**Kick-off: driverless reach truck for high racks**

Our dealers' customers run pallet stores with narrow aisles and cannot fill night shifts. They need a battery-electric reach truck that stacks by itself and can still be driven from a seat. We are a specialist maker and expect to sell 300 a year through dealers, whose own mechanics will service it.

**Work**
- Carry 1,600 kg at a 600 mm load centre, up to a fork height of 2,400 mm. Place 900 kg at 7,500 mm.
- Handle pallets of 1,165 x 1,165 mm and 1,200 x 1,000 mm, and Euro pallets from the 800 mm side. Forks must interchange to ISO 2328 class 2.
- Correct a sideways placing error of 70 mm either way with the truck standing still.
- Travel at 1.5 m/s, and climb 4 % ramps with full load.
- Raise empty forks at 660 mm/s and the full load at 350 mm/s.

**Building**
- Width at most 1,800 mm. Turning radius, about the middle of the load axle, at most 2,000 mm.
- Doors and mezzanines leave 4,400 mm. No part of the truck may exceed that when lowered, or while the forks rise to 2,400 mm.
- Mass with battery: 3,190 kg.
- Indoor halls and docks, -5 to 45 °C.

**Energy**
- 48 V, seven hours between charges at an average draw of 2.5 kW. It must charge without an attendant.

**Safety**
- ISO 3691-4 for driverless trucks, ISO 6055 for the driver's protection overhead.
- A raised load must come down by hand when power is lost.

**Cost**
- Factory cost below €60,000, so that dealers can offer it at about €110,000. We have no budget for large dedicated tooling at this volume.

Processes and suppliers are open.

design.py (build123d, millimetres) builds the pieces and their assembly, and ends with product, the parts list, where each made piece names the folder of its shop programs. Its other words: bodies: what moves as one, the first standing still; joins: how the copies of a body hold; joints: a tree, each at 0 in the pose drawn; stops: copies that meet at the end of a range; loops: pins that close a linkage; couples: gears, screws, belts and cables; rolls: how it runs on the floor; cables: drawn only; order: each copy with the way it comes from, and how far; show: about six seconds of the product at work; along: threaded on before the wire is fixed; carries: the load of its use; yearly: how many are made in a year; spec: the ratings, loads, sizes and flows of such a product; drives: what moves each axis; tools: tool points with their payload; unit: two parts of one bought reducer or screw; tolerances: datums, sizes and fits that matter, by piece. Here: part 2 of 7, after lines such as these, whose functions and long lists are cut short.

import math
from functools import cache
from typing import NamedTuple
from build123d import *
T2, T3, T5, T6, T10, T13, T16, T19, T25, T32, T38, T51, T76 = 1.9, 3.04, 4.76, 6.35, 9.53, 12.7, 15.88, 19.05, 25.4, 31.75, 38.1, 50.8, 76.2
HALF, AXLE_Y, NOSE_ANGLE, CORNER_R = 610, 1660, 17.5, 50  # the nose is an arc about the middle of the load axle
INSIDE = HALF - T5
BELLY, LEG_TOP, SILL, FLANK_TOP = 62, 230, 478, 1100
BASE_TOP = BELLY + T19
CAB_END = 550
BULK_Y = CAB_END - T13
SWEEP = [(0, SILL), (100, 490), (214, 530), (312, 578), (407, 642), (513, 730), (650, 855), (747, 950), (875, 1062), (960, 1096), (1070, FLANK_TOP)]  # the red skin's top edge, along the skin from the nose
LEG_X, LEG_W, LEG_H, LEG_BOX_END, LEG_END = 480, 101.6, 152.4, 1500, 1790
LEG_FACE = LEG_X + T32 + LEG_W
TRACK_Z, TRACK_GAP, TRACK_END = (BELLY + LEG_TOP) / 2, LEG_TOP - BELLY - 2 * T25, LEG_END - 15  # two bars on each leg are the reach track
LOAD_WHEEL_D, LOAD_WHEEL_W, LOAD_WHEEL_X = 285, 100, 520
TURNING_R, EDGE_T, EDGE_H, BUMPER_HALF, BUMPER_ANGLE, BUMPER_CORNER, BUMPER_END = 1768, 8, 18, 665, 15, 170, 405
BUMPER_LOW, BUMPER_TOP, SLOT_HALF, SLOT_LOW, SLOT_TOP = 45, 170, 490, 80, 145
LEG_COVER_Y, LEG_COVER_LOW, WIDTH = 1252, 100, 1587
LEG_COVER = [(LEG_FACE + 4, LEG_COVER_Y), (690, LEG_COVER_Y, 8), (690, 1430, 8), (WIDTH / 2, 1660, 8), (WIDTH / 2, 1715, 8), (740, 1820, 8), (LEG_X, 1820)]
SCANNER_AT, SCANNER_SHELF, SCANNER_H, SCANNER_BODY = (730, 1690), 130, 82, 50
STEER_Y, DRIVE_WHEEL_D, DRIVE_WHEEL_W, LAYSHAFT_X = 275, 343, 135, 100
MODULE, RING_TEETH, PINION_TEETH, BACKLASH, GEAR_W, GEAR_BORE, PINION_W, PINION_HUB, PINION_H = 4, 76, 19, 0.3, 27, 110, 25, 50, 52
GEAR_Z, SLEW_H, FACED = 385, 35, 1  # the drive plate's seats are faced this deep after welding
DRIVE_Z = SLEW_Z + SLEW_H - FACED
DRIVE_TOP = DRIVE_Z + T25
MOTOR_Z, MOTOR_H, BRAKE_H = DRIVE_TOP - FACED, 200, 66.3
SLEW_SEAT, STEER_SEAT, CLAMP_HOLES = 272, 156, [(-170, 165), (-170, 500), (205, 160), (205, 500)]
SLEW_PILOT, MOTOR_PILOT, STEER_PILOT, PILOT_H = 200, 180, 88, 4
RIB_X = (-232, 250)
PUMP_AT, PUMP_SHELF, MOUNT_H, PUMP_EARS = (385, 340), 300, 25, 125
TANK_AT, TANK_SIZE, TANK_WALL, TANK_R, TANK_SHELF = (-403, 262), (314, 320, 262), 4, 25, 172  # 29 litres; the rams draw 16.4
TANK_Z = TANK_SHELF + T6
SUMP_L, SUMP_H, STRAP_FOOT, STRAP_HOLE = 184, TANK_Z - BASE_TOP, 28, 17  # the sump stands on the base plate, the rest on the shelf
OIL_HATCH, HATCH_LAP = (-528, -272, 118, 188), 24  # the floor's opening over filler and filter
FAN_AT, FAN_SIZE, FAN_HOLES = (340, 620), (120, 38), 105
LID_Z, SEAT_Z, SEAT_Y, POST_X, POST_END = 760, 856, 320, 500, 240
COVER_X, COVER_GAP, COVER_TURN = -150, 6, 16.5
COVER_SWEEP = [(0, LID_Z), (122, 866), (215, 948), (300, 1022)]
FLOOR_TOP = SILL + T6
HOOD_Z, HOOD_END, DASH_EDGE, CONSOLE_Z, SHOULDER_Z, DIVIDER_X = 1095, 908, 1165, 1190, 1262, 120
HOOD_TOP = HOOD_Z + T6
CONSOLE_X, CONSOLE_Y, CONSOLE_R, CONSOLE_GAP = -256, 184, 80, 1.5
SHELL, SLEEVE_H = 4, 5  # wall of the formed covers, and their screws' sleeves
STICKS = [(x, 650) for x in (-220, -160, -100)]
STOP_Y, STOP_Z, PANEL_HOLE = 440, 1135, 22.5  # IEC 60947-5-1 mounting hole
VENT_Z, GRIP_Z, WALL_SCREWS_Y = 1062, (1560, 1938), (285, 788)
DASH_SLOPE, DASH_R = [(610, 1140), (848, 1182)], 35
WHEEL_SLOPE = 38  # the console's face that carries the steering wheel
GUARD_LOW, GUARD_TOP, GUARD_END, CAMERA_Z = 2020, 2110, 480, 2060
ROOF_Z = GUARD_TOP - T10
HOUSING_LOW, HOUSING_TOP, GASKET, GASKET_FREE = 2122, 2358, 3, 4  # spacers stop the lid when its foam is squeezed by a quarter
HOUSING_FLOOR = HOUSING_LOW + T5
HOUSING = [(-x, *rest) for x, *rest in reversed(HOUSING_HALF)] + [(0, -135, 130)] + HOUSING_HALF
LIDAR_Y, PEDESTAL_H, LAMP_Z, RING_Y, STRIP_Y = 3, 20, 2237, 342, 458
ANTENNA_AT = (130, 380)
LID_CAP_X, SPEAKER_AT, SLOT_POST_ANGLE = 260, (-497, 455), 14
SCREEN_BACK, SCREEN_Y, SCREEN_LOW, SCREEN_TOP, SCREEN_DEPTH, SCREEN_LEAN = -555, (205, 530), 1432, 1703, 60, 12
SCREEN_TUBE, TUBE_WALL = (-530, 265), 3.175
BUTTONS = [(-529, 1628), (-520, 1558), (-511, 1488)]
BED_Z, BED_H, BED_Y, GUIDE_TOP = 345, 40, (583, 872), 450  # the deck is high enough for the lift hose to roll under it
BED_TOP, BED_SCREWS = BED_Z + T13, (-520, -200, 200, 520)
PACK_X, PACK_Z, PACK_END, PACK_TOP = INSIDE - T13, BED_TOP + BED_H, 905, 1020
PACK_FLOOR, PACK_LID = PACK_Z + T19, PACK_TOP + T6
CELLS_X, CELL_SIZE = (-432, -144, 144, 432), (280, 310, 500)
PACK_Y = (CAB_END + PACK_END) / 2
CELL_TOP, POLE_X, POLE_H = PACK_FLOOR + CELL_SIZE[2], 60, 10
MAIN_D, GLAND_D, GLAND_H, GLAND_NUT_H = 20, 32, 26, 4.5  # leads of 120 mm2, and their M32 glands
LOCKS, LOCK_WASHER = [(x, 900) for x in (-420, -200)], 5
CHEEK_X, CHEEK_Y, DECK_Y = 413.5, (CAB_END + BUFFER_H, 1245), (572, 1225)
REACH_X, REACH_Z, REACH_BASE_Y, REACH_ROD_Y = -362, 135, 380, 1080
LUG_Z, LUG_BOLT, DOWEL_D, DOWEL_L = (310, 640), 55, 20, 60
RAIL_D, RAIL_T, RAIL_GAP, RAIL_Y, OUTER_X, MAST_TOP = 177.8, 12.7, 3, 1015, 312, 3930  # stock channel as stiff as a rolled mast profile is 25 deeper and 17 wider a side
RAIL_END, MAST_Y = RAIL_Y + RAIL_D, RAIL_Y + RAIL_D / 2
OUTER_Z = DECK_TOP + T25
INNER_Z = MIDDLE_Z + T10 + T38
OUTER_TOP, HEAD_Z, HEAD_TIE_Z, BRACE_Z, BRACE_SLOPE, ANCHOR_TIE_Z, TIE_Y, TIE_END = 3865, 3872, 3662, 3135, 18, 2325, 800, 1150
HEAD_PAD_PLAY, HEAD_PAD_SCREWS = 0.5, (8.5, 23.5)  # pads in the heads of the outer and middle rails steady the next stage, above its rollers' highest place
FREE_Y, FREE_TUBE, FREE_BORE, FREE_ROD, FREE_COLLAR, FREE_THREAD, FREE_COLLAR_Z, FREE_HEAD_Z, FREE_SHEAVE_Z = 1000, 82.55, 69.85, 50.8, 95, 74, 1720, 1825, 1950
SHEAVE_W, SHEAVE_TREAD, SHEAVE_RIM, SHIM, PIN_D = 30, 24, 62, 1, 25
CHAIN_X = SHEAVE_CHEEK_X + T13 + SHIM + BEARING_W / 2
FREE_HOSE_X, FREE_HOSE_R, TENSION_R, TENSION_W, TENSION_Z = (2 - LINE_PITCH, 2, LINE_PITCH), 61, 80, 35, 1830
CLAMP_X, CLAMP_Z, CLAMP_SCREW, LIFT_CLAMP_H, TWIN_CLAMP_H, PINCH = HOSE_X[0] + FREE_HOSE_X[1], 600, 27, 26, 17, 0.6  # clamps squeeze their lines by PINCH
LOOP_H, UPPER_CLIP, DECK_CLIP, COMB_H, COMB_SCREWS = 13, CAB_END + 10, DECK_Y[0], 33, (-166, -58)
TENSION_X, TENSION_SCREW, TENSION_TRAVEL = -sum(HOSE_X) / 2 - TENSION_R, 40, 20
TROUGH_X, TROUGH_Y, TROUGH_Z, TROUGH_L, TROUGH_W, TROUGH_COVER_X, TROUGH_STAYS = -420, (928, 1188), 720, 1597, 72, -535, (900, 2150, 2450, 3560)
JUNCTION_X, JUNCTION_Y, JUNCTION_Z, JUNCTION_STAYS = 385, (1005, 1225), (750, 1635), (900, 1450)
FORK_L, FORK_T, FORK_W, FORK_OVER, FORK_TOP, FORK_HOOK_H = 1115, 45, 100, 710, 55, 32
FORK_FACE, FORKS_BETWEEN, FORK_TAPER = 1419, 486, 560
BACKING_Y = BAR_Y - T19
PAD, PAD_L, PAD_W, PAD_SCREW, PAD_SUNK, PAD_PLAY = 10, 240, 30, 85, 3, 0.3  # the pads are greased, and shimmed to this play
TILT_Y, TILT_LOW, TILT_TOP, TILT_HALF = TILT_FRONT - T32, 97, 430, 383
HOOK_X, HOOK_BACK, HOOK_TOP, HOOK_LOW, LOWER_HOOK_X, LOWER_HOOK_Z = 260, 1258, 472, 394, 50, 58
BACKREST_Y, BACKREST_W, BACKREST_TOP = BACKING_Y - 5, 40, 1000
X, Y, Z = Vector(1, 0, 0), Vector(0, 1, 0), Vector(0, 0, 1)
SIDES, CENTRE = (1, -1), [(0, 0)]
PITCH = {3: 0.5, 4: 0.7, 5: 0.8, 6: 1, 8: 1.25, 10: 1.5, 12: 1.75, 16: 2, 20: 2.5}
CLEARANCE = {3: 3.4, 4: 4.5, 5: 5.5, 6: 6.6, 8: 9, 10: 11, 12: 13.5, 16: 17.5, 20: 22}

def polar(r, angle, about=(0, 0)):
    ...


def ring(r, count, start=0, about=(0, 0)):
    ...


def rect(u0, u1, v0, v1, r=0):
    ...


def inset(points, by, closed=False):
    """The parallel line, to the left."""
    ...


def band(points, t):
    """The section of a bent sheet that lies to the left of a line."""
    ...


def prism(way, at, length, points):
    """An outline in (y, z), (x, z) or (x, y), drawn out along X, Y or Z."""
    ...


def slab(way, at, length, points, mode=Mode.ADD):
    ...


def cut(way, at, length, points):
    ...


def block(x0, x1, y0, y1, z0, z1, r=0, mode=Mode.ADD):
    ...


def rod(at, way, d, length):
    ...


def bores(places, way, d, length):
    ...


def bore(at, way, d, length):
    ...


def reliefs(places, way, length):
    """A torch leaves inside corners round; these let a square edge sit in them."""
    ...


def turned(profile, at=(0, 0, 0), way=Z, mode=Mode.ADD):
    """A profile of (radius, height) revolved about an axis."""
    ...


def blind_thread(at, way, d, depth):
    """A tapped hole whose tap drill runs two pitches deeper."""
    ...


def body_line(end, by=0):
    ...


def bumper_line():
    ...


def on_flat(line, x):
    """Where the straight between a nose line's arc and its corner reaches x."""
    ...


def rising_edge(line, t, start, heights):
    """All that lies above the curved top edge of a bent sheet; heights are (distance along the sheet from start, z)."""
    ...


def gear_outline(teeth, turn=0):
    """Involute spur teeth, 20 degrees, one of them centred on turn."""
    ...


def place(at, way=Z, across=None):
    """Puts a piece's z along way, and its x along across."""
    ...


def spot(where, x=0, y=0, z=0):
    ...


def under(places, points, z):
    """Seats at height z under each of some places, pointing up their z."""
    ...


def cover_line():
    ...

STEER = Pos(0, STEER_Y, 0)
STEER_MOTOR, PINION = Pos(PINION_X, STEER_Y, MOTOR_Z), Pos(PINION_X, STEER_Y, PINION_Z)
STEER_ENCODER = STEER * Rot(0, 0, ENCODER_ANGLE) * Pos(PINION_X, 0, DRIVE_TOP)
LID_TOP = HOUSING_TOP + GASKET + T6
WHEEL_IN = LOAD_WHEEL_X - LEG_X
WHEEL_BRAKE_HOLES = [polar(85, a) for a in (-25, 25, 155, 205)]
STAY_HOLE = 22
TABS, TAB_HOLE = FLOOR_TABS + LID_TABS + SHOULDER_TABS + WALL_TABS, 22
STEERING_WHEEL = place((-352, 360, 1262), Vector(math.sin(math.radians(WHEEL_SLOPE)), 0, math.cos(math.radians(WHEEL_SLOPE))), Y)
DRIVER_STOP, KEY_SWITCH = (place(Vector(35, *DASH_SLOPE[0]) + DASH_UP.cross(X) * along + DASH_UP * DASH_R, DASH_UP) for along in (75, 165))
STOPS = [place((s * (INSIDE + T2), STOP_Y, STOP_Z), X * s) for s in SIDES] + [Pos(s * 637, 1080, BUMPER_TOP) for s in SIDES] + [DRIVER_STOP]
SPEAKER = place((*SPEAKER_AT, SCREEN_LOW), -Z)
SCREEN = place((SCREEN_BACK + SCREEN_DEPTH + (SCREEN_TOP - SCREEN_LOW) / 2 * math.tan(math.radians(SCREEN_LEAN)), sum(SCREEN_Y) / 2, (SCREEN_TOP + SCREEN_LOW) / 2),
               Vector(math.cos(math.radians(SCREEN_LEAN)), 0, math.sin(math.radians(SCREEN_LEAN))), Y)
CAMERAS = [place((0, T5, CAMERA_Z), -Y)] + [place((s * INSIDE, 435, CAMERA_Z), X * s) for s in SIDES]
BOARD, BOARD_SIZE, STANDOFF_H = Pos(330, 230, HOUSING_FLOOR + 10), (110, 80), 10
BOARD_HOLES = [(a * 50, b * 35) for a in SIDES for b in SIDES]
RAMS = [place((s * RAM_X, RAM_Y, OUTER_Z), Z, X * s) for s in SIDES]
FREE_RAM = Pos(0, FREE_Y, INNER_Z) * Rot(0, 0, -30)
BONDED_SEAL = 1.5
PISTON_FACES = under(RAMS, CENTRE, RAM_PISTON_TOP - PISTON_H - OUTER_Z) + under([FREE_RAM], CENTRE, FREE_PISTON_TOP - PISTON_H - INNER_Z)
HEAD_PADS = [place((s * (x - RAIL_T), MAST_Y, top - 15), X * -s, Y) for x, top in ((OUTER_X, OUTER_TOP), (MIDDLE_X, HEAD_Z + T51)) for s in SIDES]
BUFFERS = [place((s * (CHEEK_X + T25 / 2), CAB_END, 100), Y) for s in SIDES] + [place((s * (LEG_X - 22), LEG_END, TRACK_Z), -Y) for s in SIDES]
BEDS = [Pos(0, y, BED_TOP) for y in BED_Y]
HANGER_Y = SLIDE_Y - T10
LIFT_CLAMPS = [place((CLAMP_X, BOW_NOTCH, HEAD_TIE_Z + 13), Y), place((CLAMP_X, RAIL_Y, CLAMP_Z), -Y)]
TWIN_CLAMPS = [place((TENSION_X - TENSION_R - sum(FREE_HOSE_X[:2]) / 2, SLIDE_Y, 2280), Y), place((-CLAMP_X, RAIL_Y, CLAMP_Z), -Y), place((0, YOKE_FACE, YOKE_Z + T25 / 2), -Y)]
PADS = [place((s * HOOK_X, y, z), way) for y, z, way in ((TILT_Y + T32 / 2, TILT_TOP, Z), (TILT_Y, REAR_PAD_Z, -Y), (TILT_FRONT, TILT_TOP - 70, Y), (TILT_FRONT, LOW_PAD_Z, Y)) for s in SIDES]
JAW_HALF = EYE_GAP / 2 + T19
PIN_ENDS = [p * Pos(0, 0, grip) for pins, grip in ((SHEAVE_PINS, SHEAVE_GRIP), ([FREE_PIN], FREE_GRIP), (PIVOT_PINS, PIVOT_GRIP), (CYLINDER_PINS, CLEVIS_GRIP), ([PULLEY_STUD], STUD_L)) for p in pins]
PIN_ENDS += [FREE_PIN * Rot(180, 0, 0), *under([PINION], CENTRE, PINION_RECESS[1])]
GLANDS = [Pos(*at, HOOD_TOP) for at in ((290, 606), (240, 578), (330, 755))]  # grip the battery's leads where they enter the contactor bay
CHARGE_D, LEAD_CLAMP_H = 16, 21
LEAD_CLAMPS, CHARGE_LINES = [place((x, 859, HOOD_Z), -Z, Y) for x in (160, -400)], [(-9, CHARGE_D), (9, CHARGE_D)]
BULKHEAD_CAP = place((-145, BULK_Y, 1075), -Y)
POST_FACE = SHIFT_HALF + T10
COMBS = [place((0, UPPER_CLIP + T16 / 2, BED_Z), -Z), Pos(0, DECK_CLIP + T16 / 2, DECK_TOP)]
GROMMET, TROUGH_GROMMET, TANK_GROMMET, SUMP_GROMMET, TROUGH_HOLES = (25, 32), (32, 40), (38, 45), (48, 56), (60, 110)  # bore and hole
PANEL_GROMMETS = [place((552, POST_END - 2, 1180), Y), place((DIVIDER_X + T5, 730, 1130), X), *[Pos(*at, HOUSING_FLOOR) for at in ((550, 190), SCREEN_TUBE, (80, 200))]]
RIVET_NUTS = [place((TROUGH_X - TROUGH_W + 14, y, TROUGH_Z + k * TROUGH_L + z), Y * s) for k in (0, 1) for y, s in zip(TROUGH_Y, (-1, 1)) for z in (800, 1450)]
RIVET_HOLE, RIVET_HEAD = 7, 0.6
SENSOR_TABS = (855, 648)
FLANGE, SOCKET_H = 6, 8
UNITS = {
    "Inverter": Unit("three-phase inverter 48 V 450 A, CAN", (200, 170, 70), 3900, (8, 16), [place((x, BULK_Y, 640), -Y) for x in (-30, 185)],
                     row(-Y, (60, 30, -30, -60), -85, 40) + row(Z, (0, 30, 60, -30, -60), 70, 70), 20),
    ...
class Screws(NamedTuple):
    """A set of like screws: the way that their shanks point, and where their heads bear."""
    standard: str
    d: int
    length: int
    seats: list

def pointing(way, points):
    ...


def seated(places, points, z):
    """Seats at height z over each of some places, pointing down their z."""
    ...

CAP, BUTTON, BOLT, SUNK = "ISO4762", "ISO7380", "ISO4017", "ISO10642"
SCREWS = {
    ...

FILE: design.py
    "Screen screw": Screws(CAP, 8, 20, pointing(Z, [(SCREEN_TUBE[0], SCREEN_TUBE[1] + s * 48, ROOF_Z - T10) for s in SIDES])),
    "Display screw": Screws(BUTTON, 4, 12, seated([SCREEN], [(a * 148, b * 118) for a in SIDES for b in SIDES], 8)),
    "Module screw": Screws(SUNK, 10, 35, pointing(Z, [(x, PACK_Y + s * 110, PACK_Z) for x in CELLS_X for s in SIDES])),
    "Terminal screw": Screws(BOLT, 8, 16, pointing(-Z, [(x + s * POLE_X, PACK_Y, CELL_TOP + POLE_H + T5) for x in CELLS_X for s in SIDES])),
    "Battery lid screw": Screws(BUTTON, 6, 16, pointing(-Z, [(s * (PACK_X - T19 / 2), y, PACK_LID) for s in SIDES for y in (600, 855)])),
    "Battery lock screw": Screws(BOLT, 12, 30, pointing(Y, [(x, BULK_Y - LOCK_WASHER, z) for x, z in LOCKS])),
    "Roller bed screw": Screws(CAP, 6, 12, seated(BEDS, [(x, 0) for x in BED_SCREWS], 3)),
    "Door screw": Screws(BUTTON, 6, 16, [place((s * HALF, y, z), X * s) for s in SIDES for y, z in ((625, 322), (750, 322), (690, 1073), (860, 1073))]),
    "Reach stop screw": Screws(SUNK, 12, 45, pointing(-Y, [(s * (LEG_X + T32 / 2), LEG_END + T19, TRACK_Z + by) for s in SIDES for by in (-42, 42)])),
    "Comb screw": Screws(CAP, 6, 45, seated(COMBS, [(x, 0) for x in COMB_SCREWS], COMB_H + T3)),
    "Lift clamp screw": Screws(BUTTON, 6, 40, seated(LIFT_CLAMPS, ring(CLAMP_SCREW, 2), LIFT_CLAMP_H + T3)),
    "Twin clamp screw": Screws(BUTTON, 6, 30, seated(TWIN_CLAMPS, ring(CLAMP_SCREW, 2), TWIN_CLAMP_H + T3)),
    "Lead clamp screw": Screws(BUTTON, 6, 30, seated(LEAD_CLAMPS, ring(CLAMP_SCREW, 2), LEAD_CLAMP_H + T3)),
    "Tension screw": Screws(BOLT, 10, 20, pointing(Y, [(TENSION_X, HANGER_Y, TENSION_Z + s * TENSION_SCREW) for s in SIDES])),
    "Mast bolt": Screws(BOLT, 16, 55, [place((s * (CHEEK_X + T25), MAST_Y + by, z + T38 / 2), X * s) for s in SIDES for z in LUG_Z for by in (-LUG_BOLT, LUG_BOLT)]),
    "Ram foot screw": Screws(CAP, 16, 45, under(RAMS, CENTRE, -T25)),
    "Ram head screw": Screws(BOLT, 16, 80, seated(RAMS, CENTRE, HEAD_Z + T51 - OUTER_Z)),
    "Piston screw": Screws(CAP, 16, 140, seated(PISTON_FACES[:2], CENTRE, BONDED_SEAL)),
    "Free ram foot screw": Screws(CAP, 16, 55, under([FREE_RAM], CENTRE, -T38)),
    "Free ram head screw": Screws(CAP, 16, 55, pointing(-Z, [(0, FREE_Y, FREE_HEAD_Z + T32)])),
    "Free piston screw": Screws(CAP, 16, 140, seated(PISTON_FACES[2:], CENTRE, BONDED_SEAL)),
    "Anchor lug bolt": Screws(BOLT, 16, 55, pointing(-Z, [(s * CHAIN_X, y, INNER_Z + T32) for s in SIDES for y in (1045, 1090)])),
    "Pin screw": Screws(SUNK, 8, 20, seated(PIN_ENDS, CENTRE, T6)),
    "Head pad screw": Screws(BUTTON, 6, 30, pointing(-Y, [spot(pad, RAIL_D / 2, z=z) for pad in HEAD_PADS for z in HEAD_PAD_SCREWS])),
    "Trough screw": Screws(BOLT, 8, 16, pointing(X, [(TROUGH_X - T3, y, z + T19 / 2) for z in TROUGH_STAYS for y in (1050, 1120)])),
    "Trough cover screw": Screws(BUTTON, 5, 16, seated(RIVET_NUTS, CENTRE, RIVET_HEAD + T2)),
    "Junction screw": Screws(BUTTON, 8, 16, pointing(-X, [(JUNCTION_X, y, z + T19 / 2) for z in JUNCTION_STAYS for y in (1060, 1120)])),
    "Pad screw": Screws(SUNK, 6, 16, seated(PADS, ring(PAD_SCREW, 2), PAD - PAD_SUNK)),
    "Hook screw": Screws(CAP, 12, 80, pointing(Y, [(s * (LOWER_HOOK_X + T51 / 2) + by, TILT_Y - 20, LOWER_HOOK_Z + 18.5) for s in SIDES for by in (-12, 12)])),
    "Fork switch screw": Screws(SUNK, 5, 20, [place((s * FORKS_BETWEEN / 2, FORK_FACE + y, FORK_TOP - FORK_T / 2), X * -s) for s in SIDES for y in (150, 550)]),
    "Backrest screw": Screws(BUTTON, 10, 25, [place((s * POST_FACE, BACKING_Y + T19 / 2, z), X * s) for s in SIDES for z in (405, 455)]),
    "Load sensor screw": Screws(CAP, 5, 16, pointing(Y, [(s * x, BACKREST_Y, z) for s in SIDES for z in SENSOR_TABS for x in (390, 430)])),
    **{f"{name} screw": Screws(CAP, *u.screw, seated(u.places, u.holes, FLANGE)) for name, u in UNITS.items()},
}
# Sets that share one line of the parts list, because they take the same screw
LISTED_AS = {**{f"{name} screw": "Unit screw M{}x{}".format(*u.screw) for name, u in UNITS.items()}, "Wall screw": "Cover screw", "Lead clamp screw": "Twin clamp screw"}
SCREW_COPIES = {}
for set_name, screw_set in SCREWS.items():
    SCREW_COPIES.setdefault(LISTED_AS.get(set_name, set_name), []).extend((set_name, k) for k in range(1, len(screw_set.seats) + 1))


def axes(name, frame):
    """Each screw of a set as (head, way), in the frame that a piece is built in."""
    for seat in SCREWS[name].seats:
        seat = frame.inverse() * seat
        yield seat.position, spot(seat, z=-1) - seat.position


def clear(*names, frame=Pos()):
    for name in names:
        s = SCREWS[name]
        for at, way in axes(name, frame):
            bore(at - way, way, CLEARANCE[s.d], s.length + 1)
            if s.standard == SUNK:
                turned([(0, -1), (1.12 * s.d + 1, -1), (0, 1.12 * s.d)], at, way, Mode.SUBTRACT)


def sleeved(name):
    """Holes for the steel sleeves that keep screws from crushing a plastic cover."""
    for at, way in axes(name, Pos()):
        bore(at - way, way, SCREWS[name].d + 3, SLEEVE_H + 2)


def grommet_holes(places, frame=Pos(), size=GROMMET):
    for at in (frame.inverse() * p for p in places):
        bore(spot(at, z=1), spot(at, z=-1) - at.position, size[1], 8)


def holes_under(places, d, depth, frame=Pos()):
    for at in (frame.inverse() * p for p in places):
        bore(at.position, spot(at, z=-1) - at.position, d, depth)


def grease_ways(places, depth, frame=Pos()):
    """Drilled through, and tapped M6 for a nipple."""
    holes_under(places, 5, depth, frame)
    holes_under(places, 6, 8, frame)


def tap_through(*names, frame=Pos()):
    for name in names:
        for at, way in axes(name, frame):
            bore(at, way, SCREWS[name].d, SCREWS[name].length + 16)


def tap_blind(*names, frame=Pos()):
    for name in names:
        s = SCREWS[name]
        for at, way in axes(name, frame):
            blind_thread(at, way, s.d, s.length + 2 * PITCH[s.d])


# ---------------------------------------------------------------- chassis weldment

def make_base_plate():
    with BuildPart() as p:
        slab(Z, BELLY, T19, body_line(BULK_Y, T5))
        bore((0, STEER_Y, BELLY), Z, 420, T19)
        cut(Z, BELLY, T19, rect(REACH_X - JAW_HALF - 95, REACH_X - JAW_HALF - 5, REACH_BASE_Y - 40, REACH_BASE_Y + 40, 12))  # the reach cylinder's pin comes out here
        tap_through("Strap screw")
    return p.part


def make_skirt():
    with BuildPart() as p:
        slab(Z, BELLY, LEG_TOP - BELLY, band(body_line(CAB_END, T5 - T13), T13))
        bores([(-HALF - 10, 470, 115)], X, 25, 2 * HALF + 20)  # cables to the legs and the bumper
    return p.part


def make_skin():
    with BuildPart() as p:
        slab(Z, LEG_TOP, FLANK_TOP + 20 - LEG_TOP, band(body_line(CAB_END), T5))
        block(-HALF - 1, 0, -1, CAB_END + 1, SILL, FLANK_TOP + 21, mode=Mode.SUBTRACT)
        add(rising_edge(body_line(CAB_END + 100), T5, (0, 0), SWEEP), mode=Mode.SUBTRACT)
        tap_through("Charging plate screw")
        bore(UNITS["Charging plate"].places[0].position, X, 40, T5)
    return p.part


RIGHT_WALL_Z = 900
DUCT_WINDOW, CORNER_WINDOW = rect(512, 588, 1122, 1232, 20), rect(-592, -548, 1036, 1094, 12)


def make_bulkhead():
    wall, top = INSIDE - T5, SHOULDER_Z - T6
    with BuildPart() as p:
        slab(Y, BULK_Y, T13, [(-INSIDE, BELLY), (INSIDE, BELLY), (INSIDE, RIGHT_WALL_Z), (wall, RIGHT_WALL_Z), (wall, top), (DIVIDER_X, top), (DIVIDER_X - 60, DASH_EDGE, 40),
                              (CONSOLE_X + 30, DASH_EDGE, 20), (CONSOLE_X, CONSOLE_Z), (-wall, CONSOLE_Z), (-wall, SILL - T13), (-INSIDE, SILL - T13)])
        bore((REACH_X, BULK_Y, REACH_Z + 8), Y, 100, T13)  # ways for the reach cylinder, hoses and cables
        cut(Y, BULK_Y, T13, rect(COMB_SCREWS[0], COMB_SCREWS[1], BED_Z - 38, BED_Z + 4, 10))
        cut(Y, BULK_Y, T13, rect(COMB_SCREWS[0] - 4, COMB_SCREWS[1] + 4, BASE_TOP, 242, 10))  # the lines that turn behind the deck's comb stand in this window when the mast is in
        for window in (DUCT_WINDOW, CORNER_WINDOW):
            cut(Y, BULK_Y, T13, window)
        bore((-535, BULK_Y, 1130), Y, 25, T13)
        tap_through("Inverter screw", "Steering controller screw", "Valve block screw", "Horn screw", "Chassis node screw", "Steering fuse screw", "Reach pump screw")
        cut(Y, BULK_Y, T13, rect(-115, 90, VENT_Z - 8, VENT_Z + 8, 7))  # airs the battery bay
        holes_under([BULKHEAD_CAP], GROMMET[1], T13)
        bores([(x, BULK_Y, z) for x, z in LOCKS], Y, 18, T13)  # with room for the battery's place
        holes_under(BUFFERS[:2], 8, T13)
    return p.part


RIB_Y, DRIVE_Y = 125, 130  # the suction hose passes in front of the ribs


def rib():
    slab(X, 0, T19, rect(RIB_Y, BULK_Y, BASE_TOP, DRIVE_Z))
    cut(X, 0, T19, rect(440, 527, 235, 350, 15))


def make_rib():
    with BuildPart() as p:
        rib()
        tap_through("Home switch screw", frame=Pos(RIB_X[1], 0, 0))
    return p.part


def make_floor_rib():
    with BuildPart() as p:
        rib()
        slab(X, 0, T19, [(50, 280), (RIB_Y, 200), (DRIVE_Y, 200), (DRIVE_Y, SILL), (50, SILL)])
        reliefs([(0, DRIVE_Y, DRIVE_Z)], X, T19)
        bore((0, REACH_BASE_Y, REACH_Z), X, 40, T19)  # for the washer, screw and driver of the reach cylinder's pin
    return p.part


def drive_plate_blank(stock=0):
    with BuildPart() as p:
        block(RIB_X[0] - 12, RIB_X[1] + T19 + 6, DRIVE_Y, BULK_Y, DRIVE_Z, DRIVE_TOP)
        bore((0, STEER_Y, DRIVE_Z), Z, MOTOR_PILOT - 2 * stock, T25)
        bores([(*tuple(at.position)[:2], DRIVE_Z) for at in (STEER_MOTOR, STEER_ENCODER)], Z, STEER_PILOT - 2 * stock, T25)
        cut(Z, DRIVE_Z, T25, rect(-135, -70, 450, 515, 20))
    return p.part


def make_drive_plate():  # faced and bored after it is welded to its ribs; its pilot bores set the steering gears' centres
    with BuildPart() as p:
        add(drive_plate_blank())
        bores([(0, STEER_Y, z) for z in (DRIVE_Z, MOTOR_Z)], Z, SLEW_SEAT, FACED)
        bore(STEER_MOTOR.position, Z, STEER_SEAT, FACED)
        bore((0, STEER_Y, DRIVE_Z), Z, SLEW_PILOT, FACED + PILOT_H + 1)
        bores([(*at, DRIVE_Z) for at in CLAMP_HOLES], Z, CLEARANCE[8], T25)
        clear("Slewing ring screw")
        tap_through("Traction motor screw", "Steering motor screw", "Steering encoder screw")
    return p.part


def make_pump_bracket():
    with BuildPart() as p:
        slab(Z, PUMP_SHELF, T13, [(RIB_X[1] + T19, 215), (520, 215), (INSIDE, 300), (INSIDE, BULK_Y), (RIB_X[1] + T19, BULK_Y)])
        bore((*PUMP_AT, PUMP_SHELF), Z, 170, T13)
        bores([(*at, PUMP_SHELF) for at in ring(PUMP_EARS, 4, 45, PUMP_AT)], Z, 10, T13)
        cut(Z, PUMP_SHELF, T13, rect(525, 585, 420, 515, 20))
    return p.part


def make_tank_shelf():
    with BuildPart() as p:
        block(-INSIDE, RIB_X[0], TANK_AT[1] - TANK_SIZE[1] / 2 + SUMP_L + TANK_R, TANK_AT[1] + TANK_SIZE[1] / 2 + STRAP_FOOT, TANK_SHELF, TANK_Z)
        tap_through("Strap screw")
    return p.part


def make_tank_stop():
    with BuildPart() as p:
        slab(X, 0, T6, [(55, 0), (135, 0), (135, 55, 10), (55, 55, 10)])
    return p.part


def make_cylinder_lug():
    with BuildPart() as p:
        slab(X, 0, T19, [(-90, BASE_TOP), (28, BASE_TOP), (28, REACH_Z + 32, 12), (-25, REACH_Z + 32, 12)])
        bore((0, 0, REACH_Z), X, PIN_D, T19)
    return p.part


def make_rod_lug():  # its pin is upright and the base's is level, so that no side load reaches the rod
    with BuildPart() as p:
        slab(Z, 0, T19, [(-CHEEK_X, REACH_ROD_Y - 50), (REACH_X + 28, REACH_ROD_Y - 26, 15), (REACH_X + 28, REACH_ROD_Y + 26, 15), (-CHEEK_X, REACH_ROD_Y + 120)])
        bore((REACH_X, REACH_ROD_Y, 0), Z, PIN_D, T19)
    return p.part


def post_line(start, end):
    line = body_line(end, T5)
    return [on_flat(line, start), *line[3:]]


def make_broad_post():
    with BuildPart() as p:
        slab(Z, BASE_TOP, GUARD_LOW - BASE_TOP, band(post_line(POST_X - 1, POST_END), T10))
        slab(Z, GRIP_Z[0], GRIP_Z[1] - GRIP_Z[0], band(inset(post_line(545, 165), -1), T10 + 2), Mode.SUBTRACT)
        fillet([e for e in p.edges() if abs(e.length - T10) < 0.01 and LID_Z < e.center().Z < GUARD_LOW - 1], 12)
    return p.part


def make_post_liner():
    start = on_flat(body_line(POST_END, T5 + T10), POST_X + T5)[1]
    with BuildPart() as p:
        slab(Z, LID_Z - 40, GUARD_LOW - LID_Z + 40, band([(INSIDE - T10, POST_END - 2), (POST_X, POST_END - 2, 10), (POST_X, start)], T5))
        grommet_holes(PANEL_GROMMETS[:1])  # roof harness
    return p.part


def make_slim_post():
    with BuildPart() as p:
        block(-INSIDE + T5, -INSIDE + T5 + T25, 130, 130 + T51, BASE_TOP, GUARD_LOW)
    return p.part


def vents(x):
    for y in (652, 745):
        for z in (1114, 1134):
            cut(X, x, T5, rect(y, y + 85, z, z + 12, 5))


def make_left_wall():
    with BuildPart() as p:
        slab(X, -INSIDE, T5, [(150, SILL - T13), (CAB_END, SILL - T13), (CAB_END, HOOD_Z), (HOOD_END + T13, HOOD_Z), (HOOD_END + T13, CONSOLE_Z, 20), (150, CONSOLE_Z)])
        vents(-INSIDE)
        bore((-INSIDE, STOP_Y, STOP_Z), X, PANEL_HOLE, T5)
    return p.part


def make_right_wall():
    with BuildPart() as p:
        slab(X, INSIDE - T5, T5, [(POST_END, RIGHT_WALL_Z), (CAB_END, RIGHT_WALL_Z), (CAB_END, HOOD_Z), (HOOD_END, HOOD_Z), (HOOD_END, SHOULDER_Z - T6), (POST_END, SHOULDER_Z - T6)])
        vents(INSIDE - T5)
        bore((INSIDE - T5, STOP_Y, STOP_Z), X, PANEL_HOLE, T5)
        clear("Wall screw")
    return p.part


def make_duct_wall():  # closes the cable duct behind the seat
    with BuildPart() as p:
        slab(X, POST_X - T5, T5, rect(170, BULK_Y, LID_Z + 2, SHOULDER_Z - T6))
    return p.part


def make_hood_plate():
    with BuildPart() as p:
        block(-INSIDE + T5, INSIDE - T5, CAB_END, HOOD_END, HOOD_Z, HOOD_TOP)
        tap_through("Dash screw", "Joystick screw", "Contactor screw", "Stop node screw", "Main fuse screw", "Converter screw", "Master controller screw", "Precharge unit screw", "Lead clamp screw")
        holes_under(GLANDS, GLAND_D + 0.5, T6)
    return p.part


def make_hood_back():
    with BuildPart() as p:
        slab(Y, HOOD_END, T13, [(-INSIDE + T5, HOOD_Z), (INSIDE, HOOD_Z), (INSIDE, 1320, 70), (DIVIDER_X, 1320, 60), (DIVIDER_X - 120, CONSOLE_Z, 60), (-INSIDE + T5, CONSOLE_Z)])
    return p.part


def make_divider():
    with BuildPart() as p:
        slab(X, DIVIDER_X, T5, rect(CAB_END, HOOD_END, HOOD_TOP, SHOULDER_Z - T6))
        grommet_holes(PANEL_GROMMETS[1:2])
    return p.part


def console_outline(by=0):
    return [(-INSIDE + T5 + by, CONSOLE_Y + by), (CONSOLE_X - by, CONSOLE_Y + by, CONSOLE_R - by), (CONSOLE_X - by, BULK_Y - by), (-INSIDE + T5 + by, BULK_Y - by)]


def make_console_shelf():
    with BuildPart() as p:
        slab(Z, CONSOLE_Z - T6, T6, console_outline())
        cut(Z, CONSOLE_Z - T6, T6, rect(-520, -330, STEERING_WHEEL.position.Y - 32, STEERING_WHEEL.position.Y + 32, 20))
        tap_through("Console screw")
    return p.part


def make_wheel_bracket():  # takes the driver's pull off the plastic console
    slope = math.radians(WHEEL_SLOPE)
    shelf = lambda y: (y, (CONSOLE_Z - STEERING_WHEEL.position.Z - y * math.sin(slope)) / math.cos(slope))
    with BuildPart() as p:
        slab(Y, -40, 80, band([(74, -150), (74, -SHELL, 7), (-74, -SHELL, 7), (-74, -150)], T3))
        cut(X, -80, 160, [shelf(-41), shelf(41), (41, -160), (-41, -160)])
        bore((0, 0, -SHELL), -Z, PANEL_HOLE, T3)
    return p.part


def make_knee_panel():
    with BuildPart() as p:
        slab(Z, 978, CONSOLE_Z - T6 - 978, band(console_outline()[:3], T3))
        cut(Y, CONSOLE_Y - 1, 120, [(-548, 970), (-440, 1160, 260), (CONSOLE_X + 5, 1160), (CONSOLE_X + 5, 970)])
        cut(X, CONSOLE_X - 10, 20, [(CONSOLE_Y + 100, 970), (CONSOLE_Y + 100, 1160), (430, 1160, 150), (BULK_Y - 12, 970)])
    return p.part


def make_corner_duct():
    x, y = -INSIDE + T5, BULK_Y
    with BuildPart() as p:
        slab(Z, 600, 290, band([(x, y - 100), (x, y - 64, 7), (x + 64, y, 7), (x + 100, y)], -T3))
    return p.part


def make_tab():
    with BuildPart() as p:
        slab(Z, 0, T13, [(0, -20), (38, -20, 8), (38, 20, 8), (0, 20)])
        bore((TAB_HOLE, 0, 0), Z, 8, T13)
    return p.part


def make_stay():
    with BuildPart() as p:
        block(0, 36, -20, 20, 0, T25)
        bore((STAY_HOLE, 0, 0), Z, 10, T25)
    return p.part


def make_leg_plate():
    with BuildPart() as p:
        slab(X, 0, T32, [(CAB_END, BELLY), (TRACK_END, BELLY), (LEG_END, BELLY + 15), (LEG_END, LEG_TOP), (CAB_END, LEG_TOP)])
        bore((0, AXLE_Y, LOAD_WHEEL_D / 2), X, 60.5, T32)
        bores([(0, AXLE_Y + y, LOAD_WHEEL_D / 2 + z) for y, z in WHEEL_BRAKE_HOLES], X, 10, T32)
        tap_blind("Leg cover screw", "Reach stop screw", frame=Pos(LEG_X, 0, 0))
    return p.part


def make_leg_tube():
    with BuildPart() as p:
        section = rect(0, LEG_W, LEG_TOP - LEG_H, LEG_TOP, 2 * T6)
        slab(Y, CAB_END, LEG_BOX_END - CAB_END, section)
        cut(Y, CAB_END, LEG_BOX_END - CAB_END, inset(section, T6, True))
    return p.part


def make_track_bar():  # hard enough for the front rollers' 27 kN; its running face is left bare
    with BuildPart() as p:
        block(-T38 / 2, T38 / 2, -T25 / 2, T25 / 2, 0, TRACK_END - CAB_END)
    return p.part


def make_reach_stop():  # closes the track's end
    with BuildPart() as p:
        slab(Y, LEG_END, T19, rect(LEG_X - T38, LOAD_WHEEL_X - 2, TRACK_Z - 62, TRACK_Z + 62, 8))
        holes_under(BUFFERS[2:], 8, T19)
        clear("Reach stop screw")
    return p.part


def make_stub_axle():  # 6210 bearing seats; the weld at its inner end is ground flush for the reach roller
    seat, end = WHEEL_IN + 5, WHEEL_IN + 84.8
    with BuildPart() as p:
        turned([(0, 0), (26, 0), (30, 4), (30, T32), (34.5, T32), (34.5, T32 + 3), (29, seat - 2), (29, seat), (25, seat), (25, end - 1), (24, end), (0, end)])
        blind_thread((0, 0, end), -Z, 12, 23)
    return p.part


def make_battery_deck():
    with BuildPart() as p:
        block(-PACK_X, PACK_X, CAB_END, PACK_END + 10, BED_Z, BED_TOP)
        for x0, x1 in ((-530, -190), (-30, 230), (290, 530)):
            cut(Z, BED_Z, T13, rect(x0, x1, 630, 825, 40))
        tap_through("Comb screw", "Roller bed screw")
    return p.part


def riser(top):
    with BuildPart() as p:
        slab(X, 0, T13, [(CAB_END, LEG_TOP), (PACK_END + 10, LEG_TOP), (PACK_END + 10, top), (CAB_END, top)])
        tap_through("Door screw", frame=Pos(PACK_X, 0, 0))
    return p.part


def make_deck_riser():
    return riser(BED_TOP)


def make_battery_stop():  # the left riser stands up as the battery's end stop
    return riser(GUIDE_TOP)

def make_battery_guide():  # flared where the battery rolls in
    with BuildPart() as p:
        slab(Z, BED_TOP, GUIDE_TOP - BED_TOP, band([(-PACK_X, PACK_END + 2), (PACK_X - 60, PACK_END + 2, 2 * T6 + 2), (PACK_X - 1, PACK_END + 9)], T6))
    return p.part


def make_guard_frame():  # a lip over the broad post shuts the gap under the housing
    lip = on_flat(body_line(GUARD_END, T5), POST_X)
    with BuildPart() as p:
        slab(Z, GUARD_LOW, HOUSING_LOW - 1 - GUARD_LOW, band(body_line(GUARD_END, T5), T13))
        cut(Z, GUARD_TOP, HOUSING_LOW - GUARD_TOP, [(-HALF, -10), (lip[0], -10), polar(20, NOSE_ANGLE - 90, lip), polar(20, NOSE_ANGLE + 90, lip), (lip[0], GUARD_END), (-HALF, GUARD_END)])
        for camera in CAMERAS:
            bore(spot(camera, z=1), spot(camera, z=-1) - camera.position, 16, T13 + 3)
    return p.part


def make_guard_bar():
    with BuildPart() as p:
        slab(Y, GUARD_END - T13, T13, rect(-INSIDE + T13, INSIDE - T13, GUARD_LOW, GUARD_TOP))
    return p.part


def make_roof_plate():  # slots under 150 wide, as ISO 6055 asks
    with BuildPart() as p:
        slab(Z, ROOF_Z, T10, body_line(GUARD_END - T13, T5 + T13))
        for x in range(-400, 401, 160):
            cut(Z, ROOF_Z, T10, rect(x - 60, x + 60, 150, 420, 20))
        bores([spot(at, z=ROOF_Z - HOUSING_FLOOR) for at in PANEL_GROMMETS[2:4]], Z, 40, T10)
        tap_through("Housing screw", "Screen screw")
    return p.part


# ---------------------------------------------------------------- bumper and legs

def make_bumper():
    line = bumper_line()
    with BuildPart() as p:
        slab(Z, BUMPER_LOW, BUMPER_TOP - BUMPER_LOW, band(line, T5))
        slab(Z, SLOT_LOW, SLOT_TOP - SLOT_LOW, band(inset([on_flat(line, -SLOT_HALF), line[2], on_flat(line, SLOT_HALF)], -1), T5 + 2), Mode.SUBTRACT)
    return p.part


def make_bumper_top():
    with BuildPart() as p:
        slab(Z, BUMPER_TOP - T6, T6, [*inset(bumper_line(), T5), *reversed(body_line(BUMPER_END, T5 - T13 - 1))])
        clear("Bumper screw")
        tap_through("Scanner screw")
    return p.part


def make_bumper_rib():  # stiffens the strip under the scanner's slot
    line = inset(bumper_line(), T5)
    with BuildPart() as p:
        slab(Z, BUMPER_LOW + 10, T6, band([on_flat(line, -SLOT_HALF - 35), line[2], on_flat(line, SLOT_HALF + 35)], 30))
    return p.part


def make_slot_post():
    with BuildPart() as p:
        slab(Y, 0, T6, rect(-11, 11, BUMPER_LOW + 10 + T6, BUMPER_TOP - T6))
    return p.part


def make_right_side_guard():
    with BuildPart() as p:
        slab(Y, BUMPER_END + 3, LEG_COVER_Y - BUMPER_END - 7, band([(BUMPER_HALF, 60), (BUMPER_HALF, BUMPER_TOP, 2 * T5 + 1), (INSIDE + T13 + 1, BUMPER_TOP)], T5))
        clear("Side guard screw")
        bore(STOPS[2].position, -Z, PANEL_HOLE, T5)
    return p.part


def make_left_side_guard():
    return mirror(make_right_side_guard(), Plane.YZ)


def make_right_leg_cover():
    with BuildPart() as p:
        slab(Z, LEG_COVER_LOW - 24, LEG_TOP - LEG_COVER_LOW + 24, band(LEG_COVER, T3))
        cut(Z, 0, LEG_COVER_LOW, [(LEG_X - 10, 1750), (640, 1750), (640, 1480), (800, 1423), (800, 1830), (LEG_X - 10, 1830)])
        cut(Y, LEG_COVER_Y - 1, T3 + 2, rect(LEG_FACE, 660, 0, 140))
    return p.part


def make_left_leg_cover():
    return mirror(make_right_leg_cover(), Plane.YZ)


def make_leg_cover_top():
    with BuildPart() as p:
        slab(Z, LEG_TOP, T6, [(447, LEG_COVER_Y, 8), *LEG_COVER[1:-1], (447, LEG_COVER[-1][1], 8)])
        cut(Z, LEG_TOP, T6, rect(LEG_X + T32 - 1, LOAD_WHEEL_X + LOAD_WHEEL_W + 9, AXLE_Y - 119, AXLE_Y + 119, 4))
        clear("Leg cover screw")
    return p.part


MUDGUARD_R, MUDGUARD_SLOPE, MARKER_X = 156, 42, 540


MUDGUARD_END = LOAD_WHEEL_X + LOAD_WHEEL_W + 9


def mudguard_arch(z):
    apex = LOAD_WHEEL_D / 2 + MUDGUARD_R / math.cos(math.radians(MUDGUARD_SLOPE))
    return apex, (apex - z) / math.tan(math.radians(MUDGUARD_SLOPE))


def make_mudguard():
    foot = LEG_TOP + T6 + T3
    apex, half = mudguard_arch(foot)
    with BuildPart() as p:
        slab(X, 450 - MARKER_X, MUDGUARD_END - 450, band([(155, foot), (half, foot, 4), (0, apex, MUDGUARD_R), (-half, foot, 4), (-155, foot)], T3))
        bore((0, 0, LOAD_WHEEL_D / 2), Z, 6, MUDGUARD_R + 1)
    return p.part


def make_mudguard_end():
    foot = LEG_TOP + T6
    apex, half = mudguard_arch(foot)
    with BuildPart() as p:
        slab(X, MUDGUARD_END - MARKER_X, T3, [(half, foot), (0, apex, MUDGUARD_R), (-half, foot)])
    return p.part


def make_scanner_shelf():
    wall = inset(LEG_COVER, T3)
    start = [a + (b - a) * 0.8 for a, b in zip(wall[2][:2], wall[3][:2])]
    end = [a + (b - a) * 0.5 for a, b in zip(wall[4][:2], wall[5][:2])]
    with BuildPart() as p:
        slab(Z, SCANNER_SHELF, T6, [(680, start[1]), start, wall[3], wall[4], end, (680, end[1])])
        tap_through("Scanner screw")
    return p.part


def make_axle_washer():
    with BuildPart() as p:
        rod((0, 0, 0), Z, 58, T6)
        bore((0, 0, 0), Z, CLEARANCE[12], T6)
    return p.part


def make_bearing_spacer():
    with BuildPart() as p:
        turned([(25.2, 0), (28, 0), (28.5, 0.5), (28.5, 39.5), (28, 40), (25.2, 40)])
    return p.part


# ---------------------------------------------------------------- cab

def make_floor():
    line, cover = body_line(BULK_Y), inset(cover_line(), 10)
    start = polar(AXLE_Y, -90 - NOSE_ANGLE, (0, AXLE_Y))
    end = polar(AXLE_Y, -90.5, (0, AXLE_Y))
    middle = polar(AXLE_Y / math.cos(math.radians(8.5)), -99, (0, AXLE_Y))
    with BuildPart() as p:
        slab(Z, SILL, T6, [(-548, BULK_Y - 1), (-548, 507, 8), (-INSIDE + T5 + 1, 507), (-INSIDE + T5 + 1, 183), (-572, 183), on_flat(line, -572), (*middle, AXLE_Y - 1), end, (end[0], 20), cover[1], (cover[0][0], BULK_Y - 1)])
        clear("Floor screw")
        tap_through("Pedal screw", "Hatch screw")
        cut(Z, SILL, T6, rect(*OIL_HATCH, 20))
        cut(Z, SILL, T6, rect(-447, -391, 486, 516, 12))  # for the hand pump's tubes and their nuts
    return p.part


def make_oil_hatch():
    x0, x1, y0, y1 = OIL_HATCH
    with BuildPart() as p:
        block(x0 - HATCH_LAP, x1 + HATCH_LAP, y0 - 12, y1 + 6, FLOOR_TOP, FLOOR_TOP + T3, 10)
        clear("Hatch screw")
    return p.part


def make_motor_cover():
    line = cover_line()
    longer = [*line[:-1], polar(400, COVER_TURN, line[-2][:2])]
    start = polar(AXLE_Y - COVER_GAP, 7.8 - 90, (0, AXLE_Y))
    with BuildPart() as p:
        slab(Z, FLOOR_TOP, 1030 - FLOOR_TOP, band(line, T3))
        cut(Z, LID_Z, 400, [(-200, -40), (start[0] + 8.4, -40), start, polar(500, 97.8, start), (-200, 600)])
        add(rising_edge(longer, T3, start, COVER_SWEEP), mode=Mode.SUBTRACT)
        for by in range(-42, 43, 14):  # the fan's inlet; the air leaves round the drive wheel
            half = round(math.sqrt(56 ** 2 - by ** 2))
            cut(X, COVER_X, T3, rect(FAN_AT[0] - half, FAN_AT[0] + half, FAN_AT[1] + by - 4, FAN_AT[1] + by + 4, 3))
        clear("Fan screw")
    return p.part


def make_motor_lid():
    line = inset(cover_line(), T3)
    with BuildPart() as p:
        slab(Z, LID_Z - T6, T6, [*line, (line[-1][0], line[0][1])])
        cut(Z, LID_Z - T6, T6, rect(20, 380, 150, 490, 30))
        clear("Cover screw")
    return p.part


SEAT_BOX = [(-25, 526), (-25, 100, 30), (440, 100, 30), (440, 526)]


def make_seat_box():
    with BuildPart() as p:
        slab(Z, LID_Z, SEAT_Z - T6 - LID_Z, band(SEAT_BOX, T3))
    return p.part


def make_seat_plate():
    with BuildPart() as p:
        slab(Z, SEAT_Z - T6, T6, SEAT_BOX)
        bore((200, 400, SEAT_Z), -Z, 16, T6)  # seat switch lead
        clear("Seat screw")
    return p.part


def make_shoulder_plate():
    with BuildPart() as p:
        slab(Z, SHOULDER_Z - T6, T6, [(DIVIDER_X, BULK_Y), (POST_X - T5, BULK_Y), (POST_X - T5, POST_END + 1), (INSIDE, POST_END + 1), (INSIDE, HOOD_END - 1), (DIVIDER_X, HOOD_END - 1)])
        clear("Shoulder screw")
        tap_through("Post cap screw")
    return p.part


class Shell(NamedTuple):
    """A formed cover: a core seen from the front and from the side, rounded off by r, on a brim at z."""
    front: list
    side: list
    r: float
    z: float
    brim: list


def console_core():
    slope, r = math.radians(WHEEL_SLOPE), 55
    x, _, z = spot(STEERING_WHEEL, z=-r)
    face = lambda to: (to, z - (to - x) * math.tan(slope))
    return Shell([(-533, 1100), (-322, 1100), face(-326), face(-470), (-525, 1252)], [(246, 1100), (472, 1100), (462, 1280), (420, 1296), (345, 1288), (254, 1232)], r, CONSOLE_Z, console_outline(CONSOLE_GAP))


SHELLS = {
    "Console": console_core(),
    "Dash": Shell([(-545, 1050), (65, 1050), (58, 1190), (-538, 1190)], [(605, 1050), (855, 1050), *reversed(DASH_SLOPE)], DASH_R, HOOD_TOP, rect(-597, 117, CAB_END + 3, HOOD_END - 3)),
    "Shoulder cover": Shell([(200, 1200), (535, 1200), (528, 1305), (440, 1368), (300, 1368), (207, 1315)], [(632, 1200), (826, 1200), (818, 1315), (745, 1368), (680, 1368), (640, 1330)], 60, SHOULDER_Z,
                            rect(DIVIDER_X, INSIDE, BULK_Y, HOOD_END - 1)),
}


@cache
def dome(name, wall=0):
    """A formed cover's outer body, or with its wall the room inside, which is its tool."""
    s = SHELLS[name]
    core = (prism(Y, 0, 1000, s.front) & prism(X, -700, 1400, s.side)).solid()
    return core.offset_3d(None, s.r - wall, kind=Kind.ARC).split(Plane.XY.offset(s.z - bool(wall)), Keep.TOP)


def formed(name):
    add(dome(name))
    slab(Z, SHELLS[name].z, SHELL, SHELLS[name].brim)
    add(dome(name, SHELL), mode=Mode.SUBTRACT)


def make_console():
    with BuildPart() as p:
        formed("Console")
        bore(spot(STEERING_WHEEL, z=1), spot(STEERING_WHEEL, z=-1) - STEERING_WHEEL.position, PANEL_HOLE + 2.5, SHELL + 2)
        sleeved("Console screw")
    return p.part


def make_dash():
    with BuildPart() as p:
        formed("Dash")
        bores([(*at, HOOD_TOP + 30) for at in STICKS], Z, 25, 100)
        holes_under([at * Pos(0, 0, 1) for at in (DRIVER_STOP, KEY_SWITCH)], PANEL_HOLE, SHELL + 2)
        bore((90, 730, 1130), X, 25, 30)  # cables
        bore((-535, 560, 1130), Y, 16, 45)
        sleeved("Dash screw")
    return p.part


def make_shoulder_cover():
    with BuildPart() as p:
        formed("Shoulder cover")
        sleeved("Shoulder screw")
    return p.part


def make_stop_surround():
    with BuildPart() as p:
        block(-33, 33, -35, 35, -T2, 0, 5)
        bore((0, 0, 0), -Z, PANEL_HOLE, T2)
    return p.part


def make_post_cap():
    with BuildPart() as p:
        slab(X, POST_X, INSIDE - POST_X - 2, [(POST_END + 3, SHOULDER_Z), (BULK_Y - 1, SHOULDER_Z), (BULK_Y - 1, 1312, 12), (340, 1318, 150), (POST_END + 3, 1280, 10)])
        fillet([e for e in p.edges() if e.bounding_box().size.X < 1 and e.center().Z > SHOULDER_Z + 1], 8)
        cut(X, POST_X + 4, INSIDE - POST_X - 10, [(330, SHOULDER_Z), (460, SHOULDER_Z), (460, 1308), (330, 1305)])
        bores([seat.position for seat in SCREWS["Post cap screw"].seats], Z, 12, 60)
        clear("Post cap screw")
    return p.part


# ---------------------------------------------------------------- roof housing and screen

def make_housing_wall():
    with BuildPart() as p:
        slab(Z, HOUSING_LOW, HOUSING_TOP - HOUSING_LOW, band(HOUSING, T2))
        clear("Ring lamp screw", "Strip lamp screw")
        bores([(-HALF, RING_Y + 72.5, LAMP_Z), (-HALF, STRIP_Y, LAMP_Z)], X, 6, 2 * HALF)  # lamp leads
    return p.part


def make_housing_back():
    with BuildPart() as p:
        slab(Y, GUARD_END - T2, T2, rect(-INSIDE + T2, INSIDE - T2, HOUSING_LOW, HOUSING_TOP))
        for x in range(-450, 451, 100):
            for z in (2200, 2220, 2240):
                cut(Y, GUARD_END - T2, T2, rect(x - 35, x + 35, z, z + 7, 3))
    return p.part


def housing_inside():
    line = inset(HOUSING, T2)
    return [(line[0][0], GUARD_END - T2), *line[1:-1], (line[-1][0], GUARD_END - T2)]


def make_housing_floor():
    with BuildPart() as p:
        slab(Z, HOUSING_LOW, T5, housing_inside())
        grommet_holes(PANEL_GROMMETS[2:])
        bores([spot(BOARD, *at, -STANDOFF_H - T5) for at in BOARD_HOLES], Z, 3, T5)
        clear("Housing screw")
        tap_through("Computer screw", "Safety controller screw", "Network switch screw")
    return p.part


HATCH = [(-550, 440, 20), (-550, 150, 80), (-180, 150, 100), (0, -65, 80), (180, 150, 100), (550, 150, 80), (550, 440, 20)]


def housing_rim(z, t):
    slab(Z, z, t, housing_inside())
    cut(Z, z, t, HATCH)


def make_housing_rim():
    with BuildPart() as p:
        housing_rim(HOUSING_TOP - T6, T6)
        tap_through("Lid screw")
    return p.part


def make_lid_gasket():
    with BuildPart() as p:
        housing_rim(HOUSING_TOP, GASKET_FREE)
        bores([seat.position for seat in SCREWS["Lid screw"].seats], -Z, 10.5, 20)
    return p.part


def make_housing_lid():
    with BuildPart() as p:
        slab(Z, HOUSING_TOP + GASKET, T6, inset(HOUSING, -3))
        bore((0, LIDAR_Y, HOUSING_TOP), Z, 22, 20)
        bore((*ANTENNA_AT, HOUSING_TOP), Z, 16, 20)
        clear("Lid screw", "Lidar screw")
    return p.part


def make_lid_cap():
    with BuildPart() as p:
        _, shoulder, back = inset(HOUSING, -3)[-3:]
        slab(Z, LID_TOP, T10, [(LID_CAP_X, shoulder[1], 10), shoulder, back, (LID_CAP_X, back[1], 10)])
        clear("Lid screw")
    return p.part


def make_housing_foot():
    with BuildPart() as p:
        h = HOUSING_LOW - GUARD_TOP
        turned([(4.5, 0), (21.5, 0), (22, 0.5), (22, h - 0.5), (21.5, h), (4.5, h)])
    return p.part


def make_pedestal():
    with BuildPart() as p:
        turned([(11, 0), (50, 0), (50, 6), (44, PEDESTAL_H), (11, PEDESTAL_H)])
        clear("Lidar screw", frame=Pos(0, LIDAR_Y, LID_TOP))
    return p.part


def screen_front(z, behind=0):
    lean = math.radians(SCREEN_LEAN)
    return SCREEN_BACK + SCREEN_DEPTH + (SCREEN_TOP - z) * math.tan(lean) - behind / math.cos(lean), z


SCREEN_CASE = [(screen_front(SCREEN_TOP)[0], SCREEN_TOP), (SCREEN_BACK, SCREEN_TOP, 4), (SCREEN_BACK, SCREEN_LOW, 4), (screen_front(SCREEN_LOW)[0], SCREEN_LOW)]


def make_screen_case():
    with BuildPart() as p:
        slab(Y, SCREEN_Y[0], SCREEN_Y[1] - SCREEN_Y[0], band(SCREEN_CASE, T2))
        bore((*SCREEN_TUBE, SCREEN_TOP), -Z, 30, T2)
        holes_under([SPEAKER], PANEL_HOLE, T2)
    return p.part


def make_screen_doubler():  # spreads the tube's moment over the case
    with BuildPart() as p:
        block(SCREEN_BACK + 4, SCREEN_BACK + SCREEN_DEPTH - 7, SCREEN_Y[0] + T2, SCREEN_Y[1] - T2, SCREEN_TOP - T2 - T6, SCREEN_TOP - T2)
        bore((*SCREEN_TUBE, SCREEN_TOP), -Z, 30, T2 + T6)
    return p.part


def make_screen_end():
    with BuildPart() as p:
        slab(Y, 0, T2, [screen_front(SCREEN_TOP - T2, T5), *inset(SCREEN_CASE, T2)[1:3], screen_front(SCREEN_LOW + T2, T5)])
    return p.part


def make_button_plate():
    with BuildPart() as p:
        add(make_screen_end())
        bores([(x, 0, z) for x, z in BUTTONS], Y, PANEL_HOLE, T2)
    return p.part


def make_screen_face():
    half_w, half_h = (SCREEN_Y[1] - SCREEN_Y[0]) / 2, ((SCREEN_TOP - SCREEN_LOW) / 2 - T2 - 1) / math.cos(math.radians(SCREEN_LEAN))
    with BuildPart() as p:
        block(-half_w, half_w, -half_h, half_h, -T5, 0)
        cut(Z, -T5, T5, rect(-138, 138, -108, 108, 4))
        tap_through("Display screw", frame=SCREEN)
    return p.part


def make_screen_tube():
    with BuildPart() as p:
        section = rect(-T38 / 2, T38 / 2, -T51 / 2, T51 / 2, 2 * TUBE_WALL)
        slab(Z, SCREEN_TOP, ROOF_Z - T10 - SCREEN_TOP, section)
        cut(Z, SCREEN_TOP, ROOF_Z - T10 - SCREEN_TOP, inset(section, TUBE_WALL, True))
    return p.part


def make_screen_flange():
    with BuildPart() as p:
        block(-30, 30, -64, 64, ROOF_Z - T10, ROOF_Z, 6)
        bore((0, 0, ROOF_Z - T10), Z, 30, T10)
        clear("Screen screw", frame=Pos(*SCREEN_TUBE, 0))
    return p.part


# ---------------------------------------------------------------- steering gears, tank, battery case

def make_ring_gear():
    with BuildPart() as p:
        extrude(gear_outline(RING_TEETH), GEAR_W, dir=Z)
        bore((0, 0, 0), Z, GEAR_BORE, GEAR_W)
        clear("Ring gear screw", frame=STEER * Pos(0, 0, GEAR_Z))
    return p.part


KEY_W, KEYWAY_TO, KEY_Z = 8, 15.8, (10, 50)  # DIN 6885 keyway on a 25 shaft
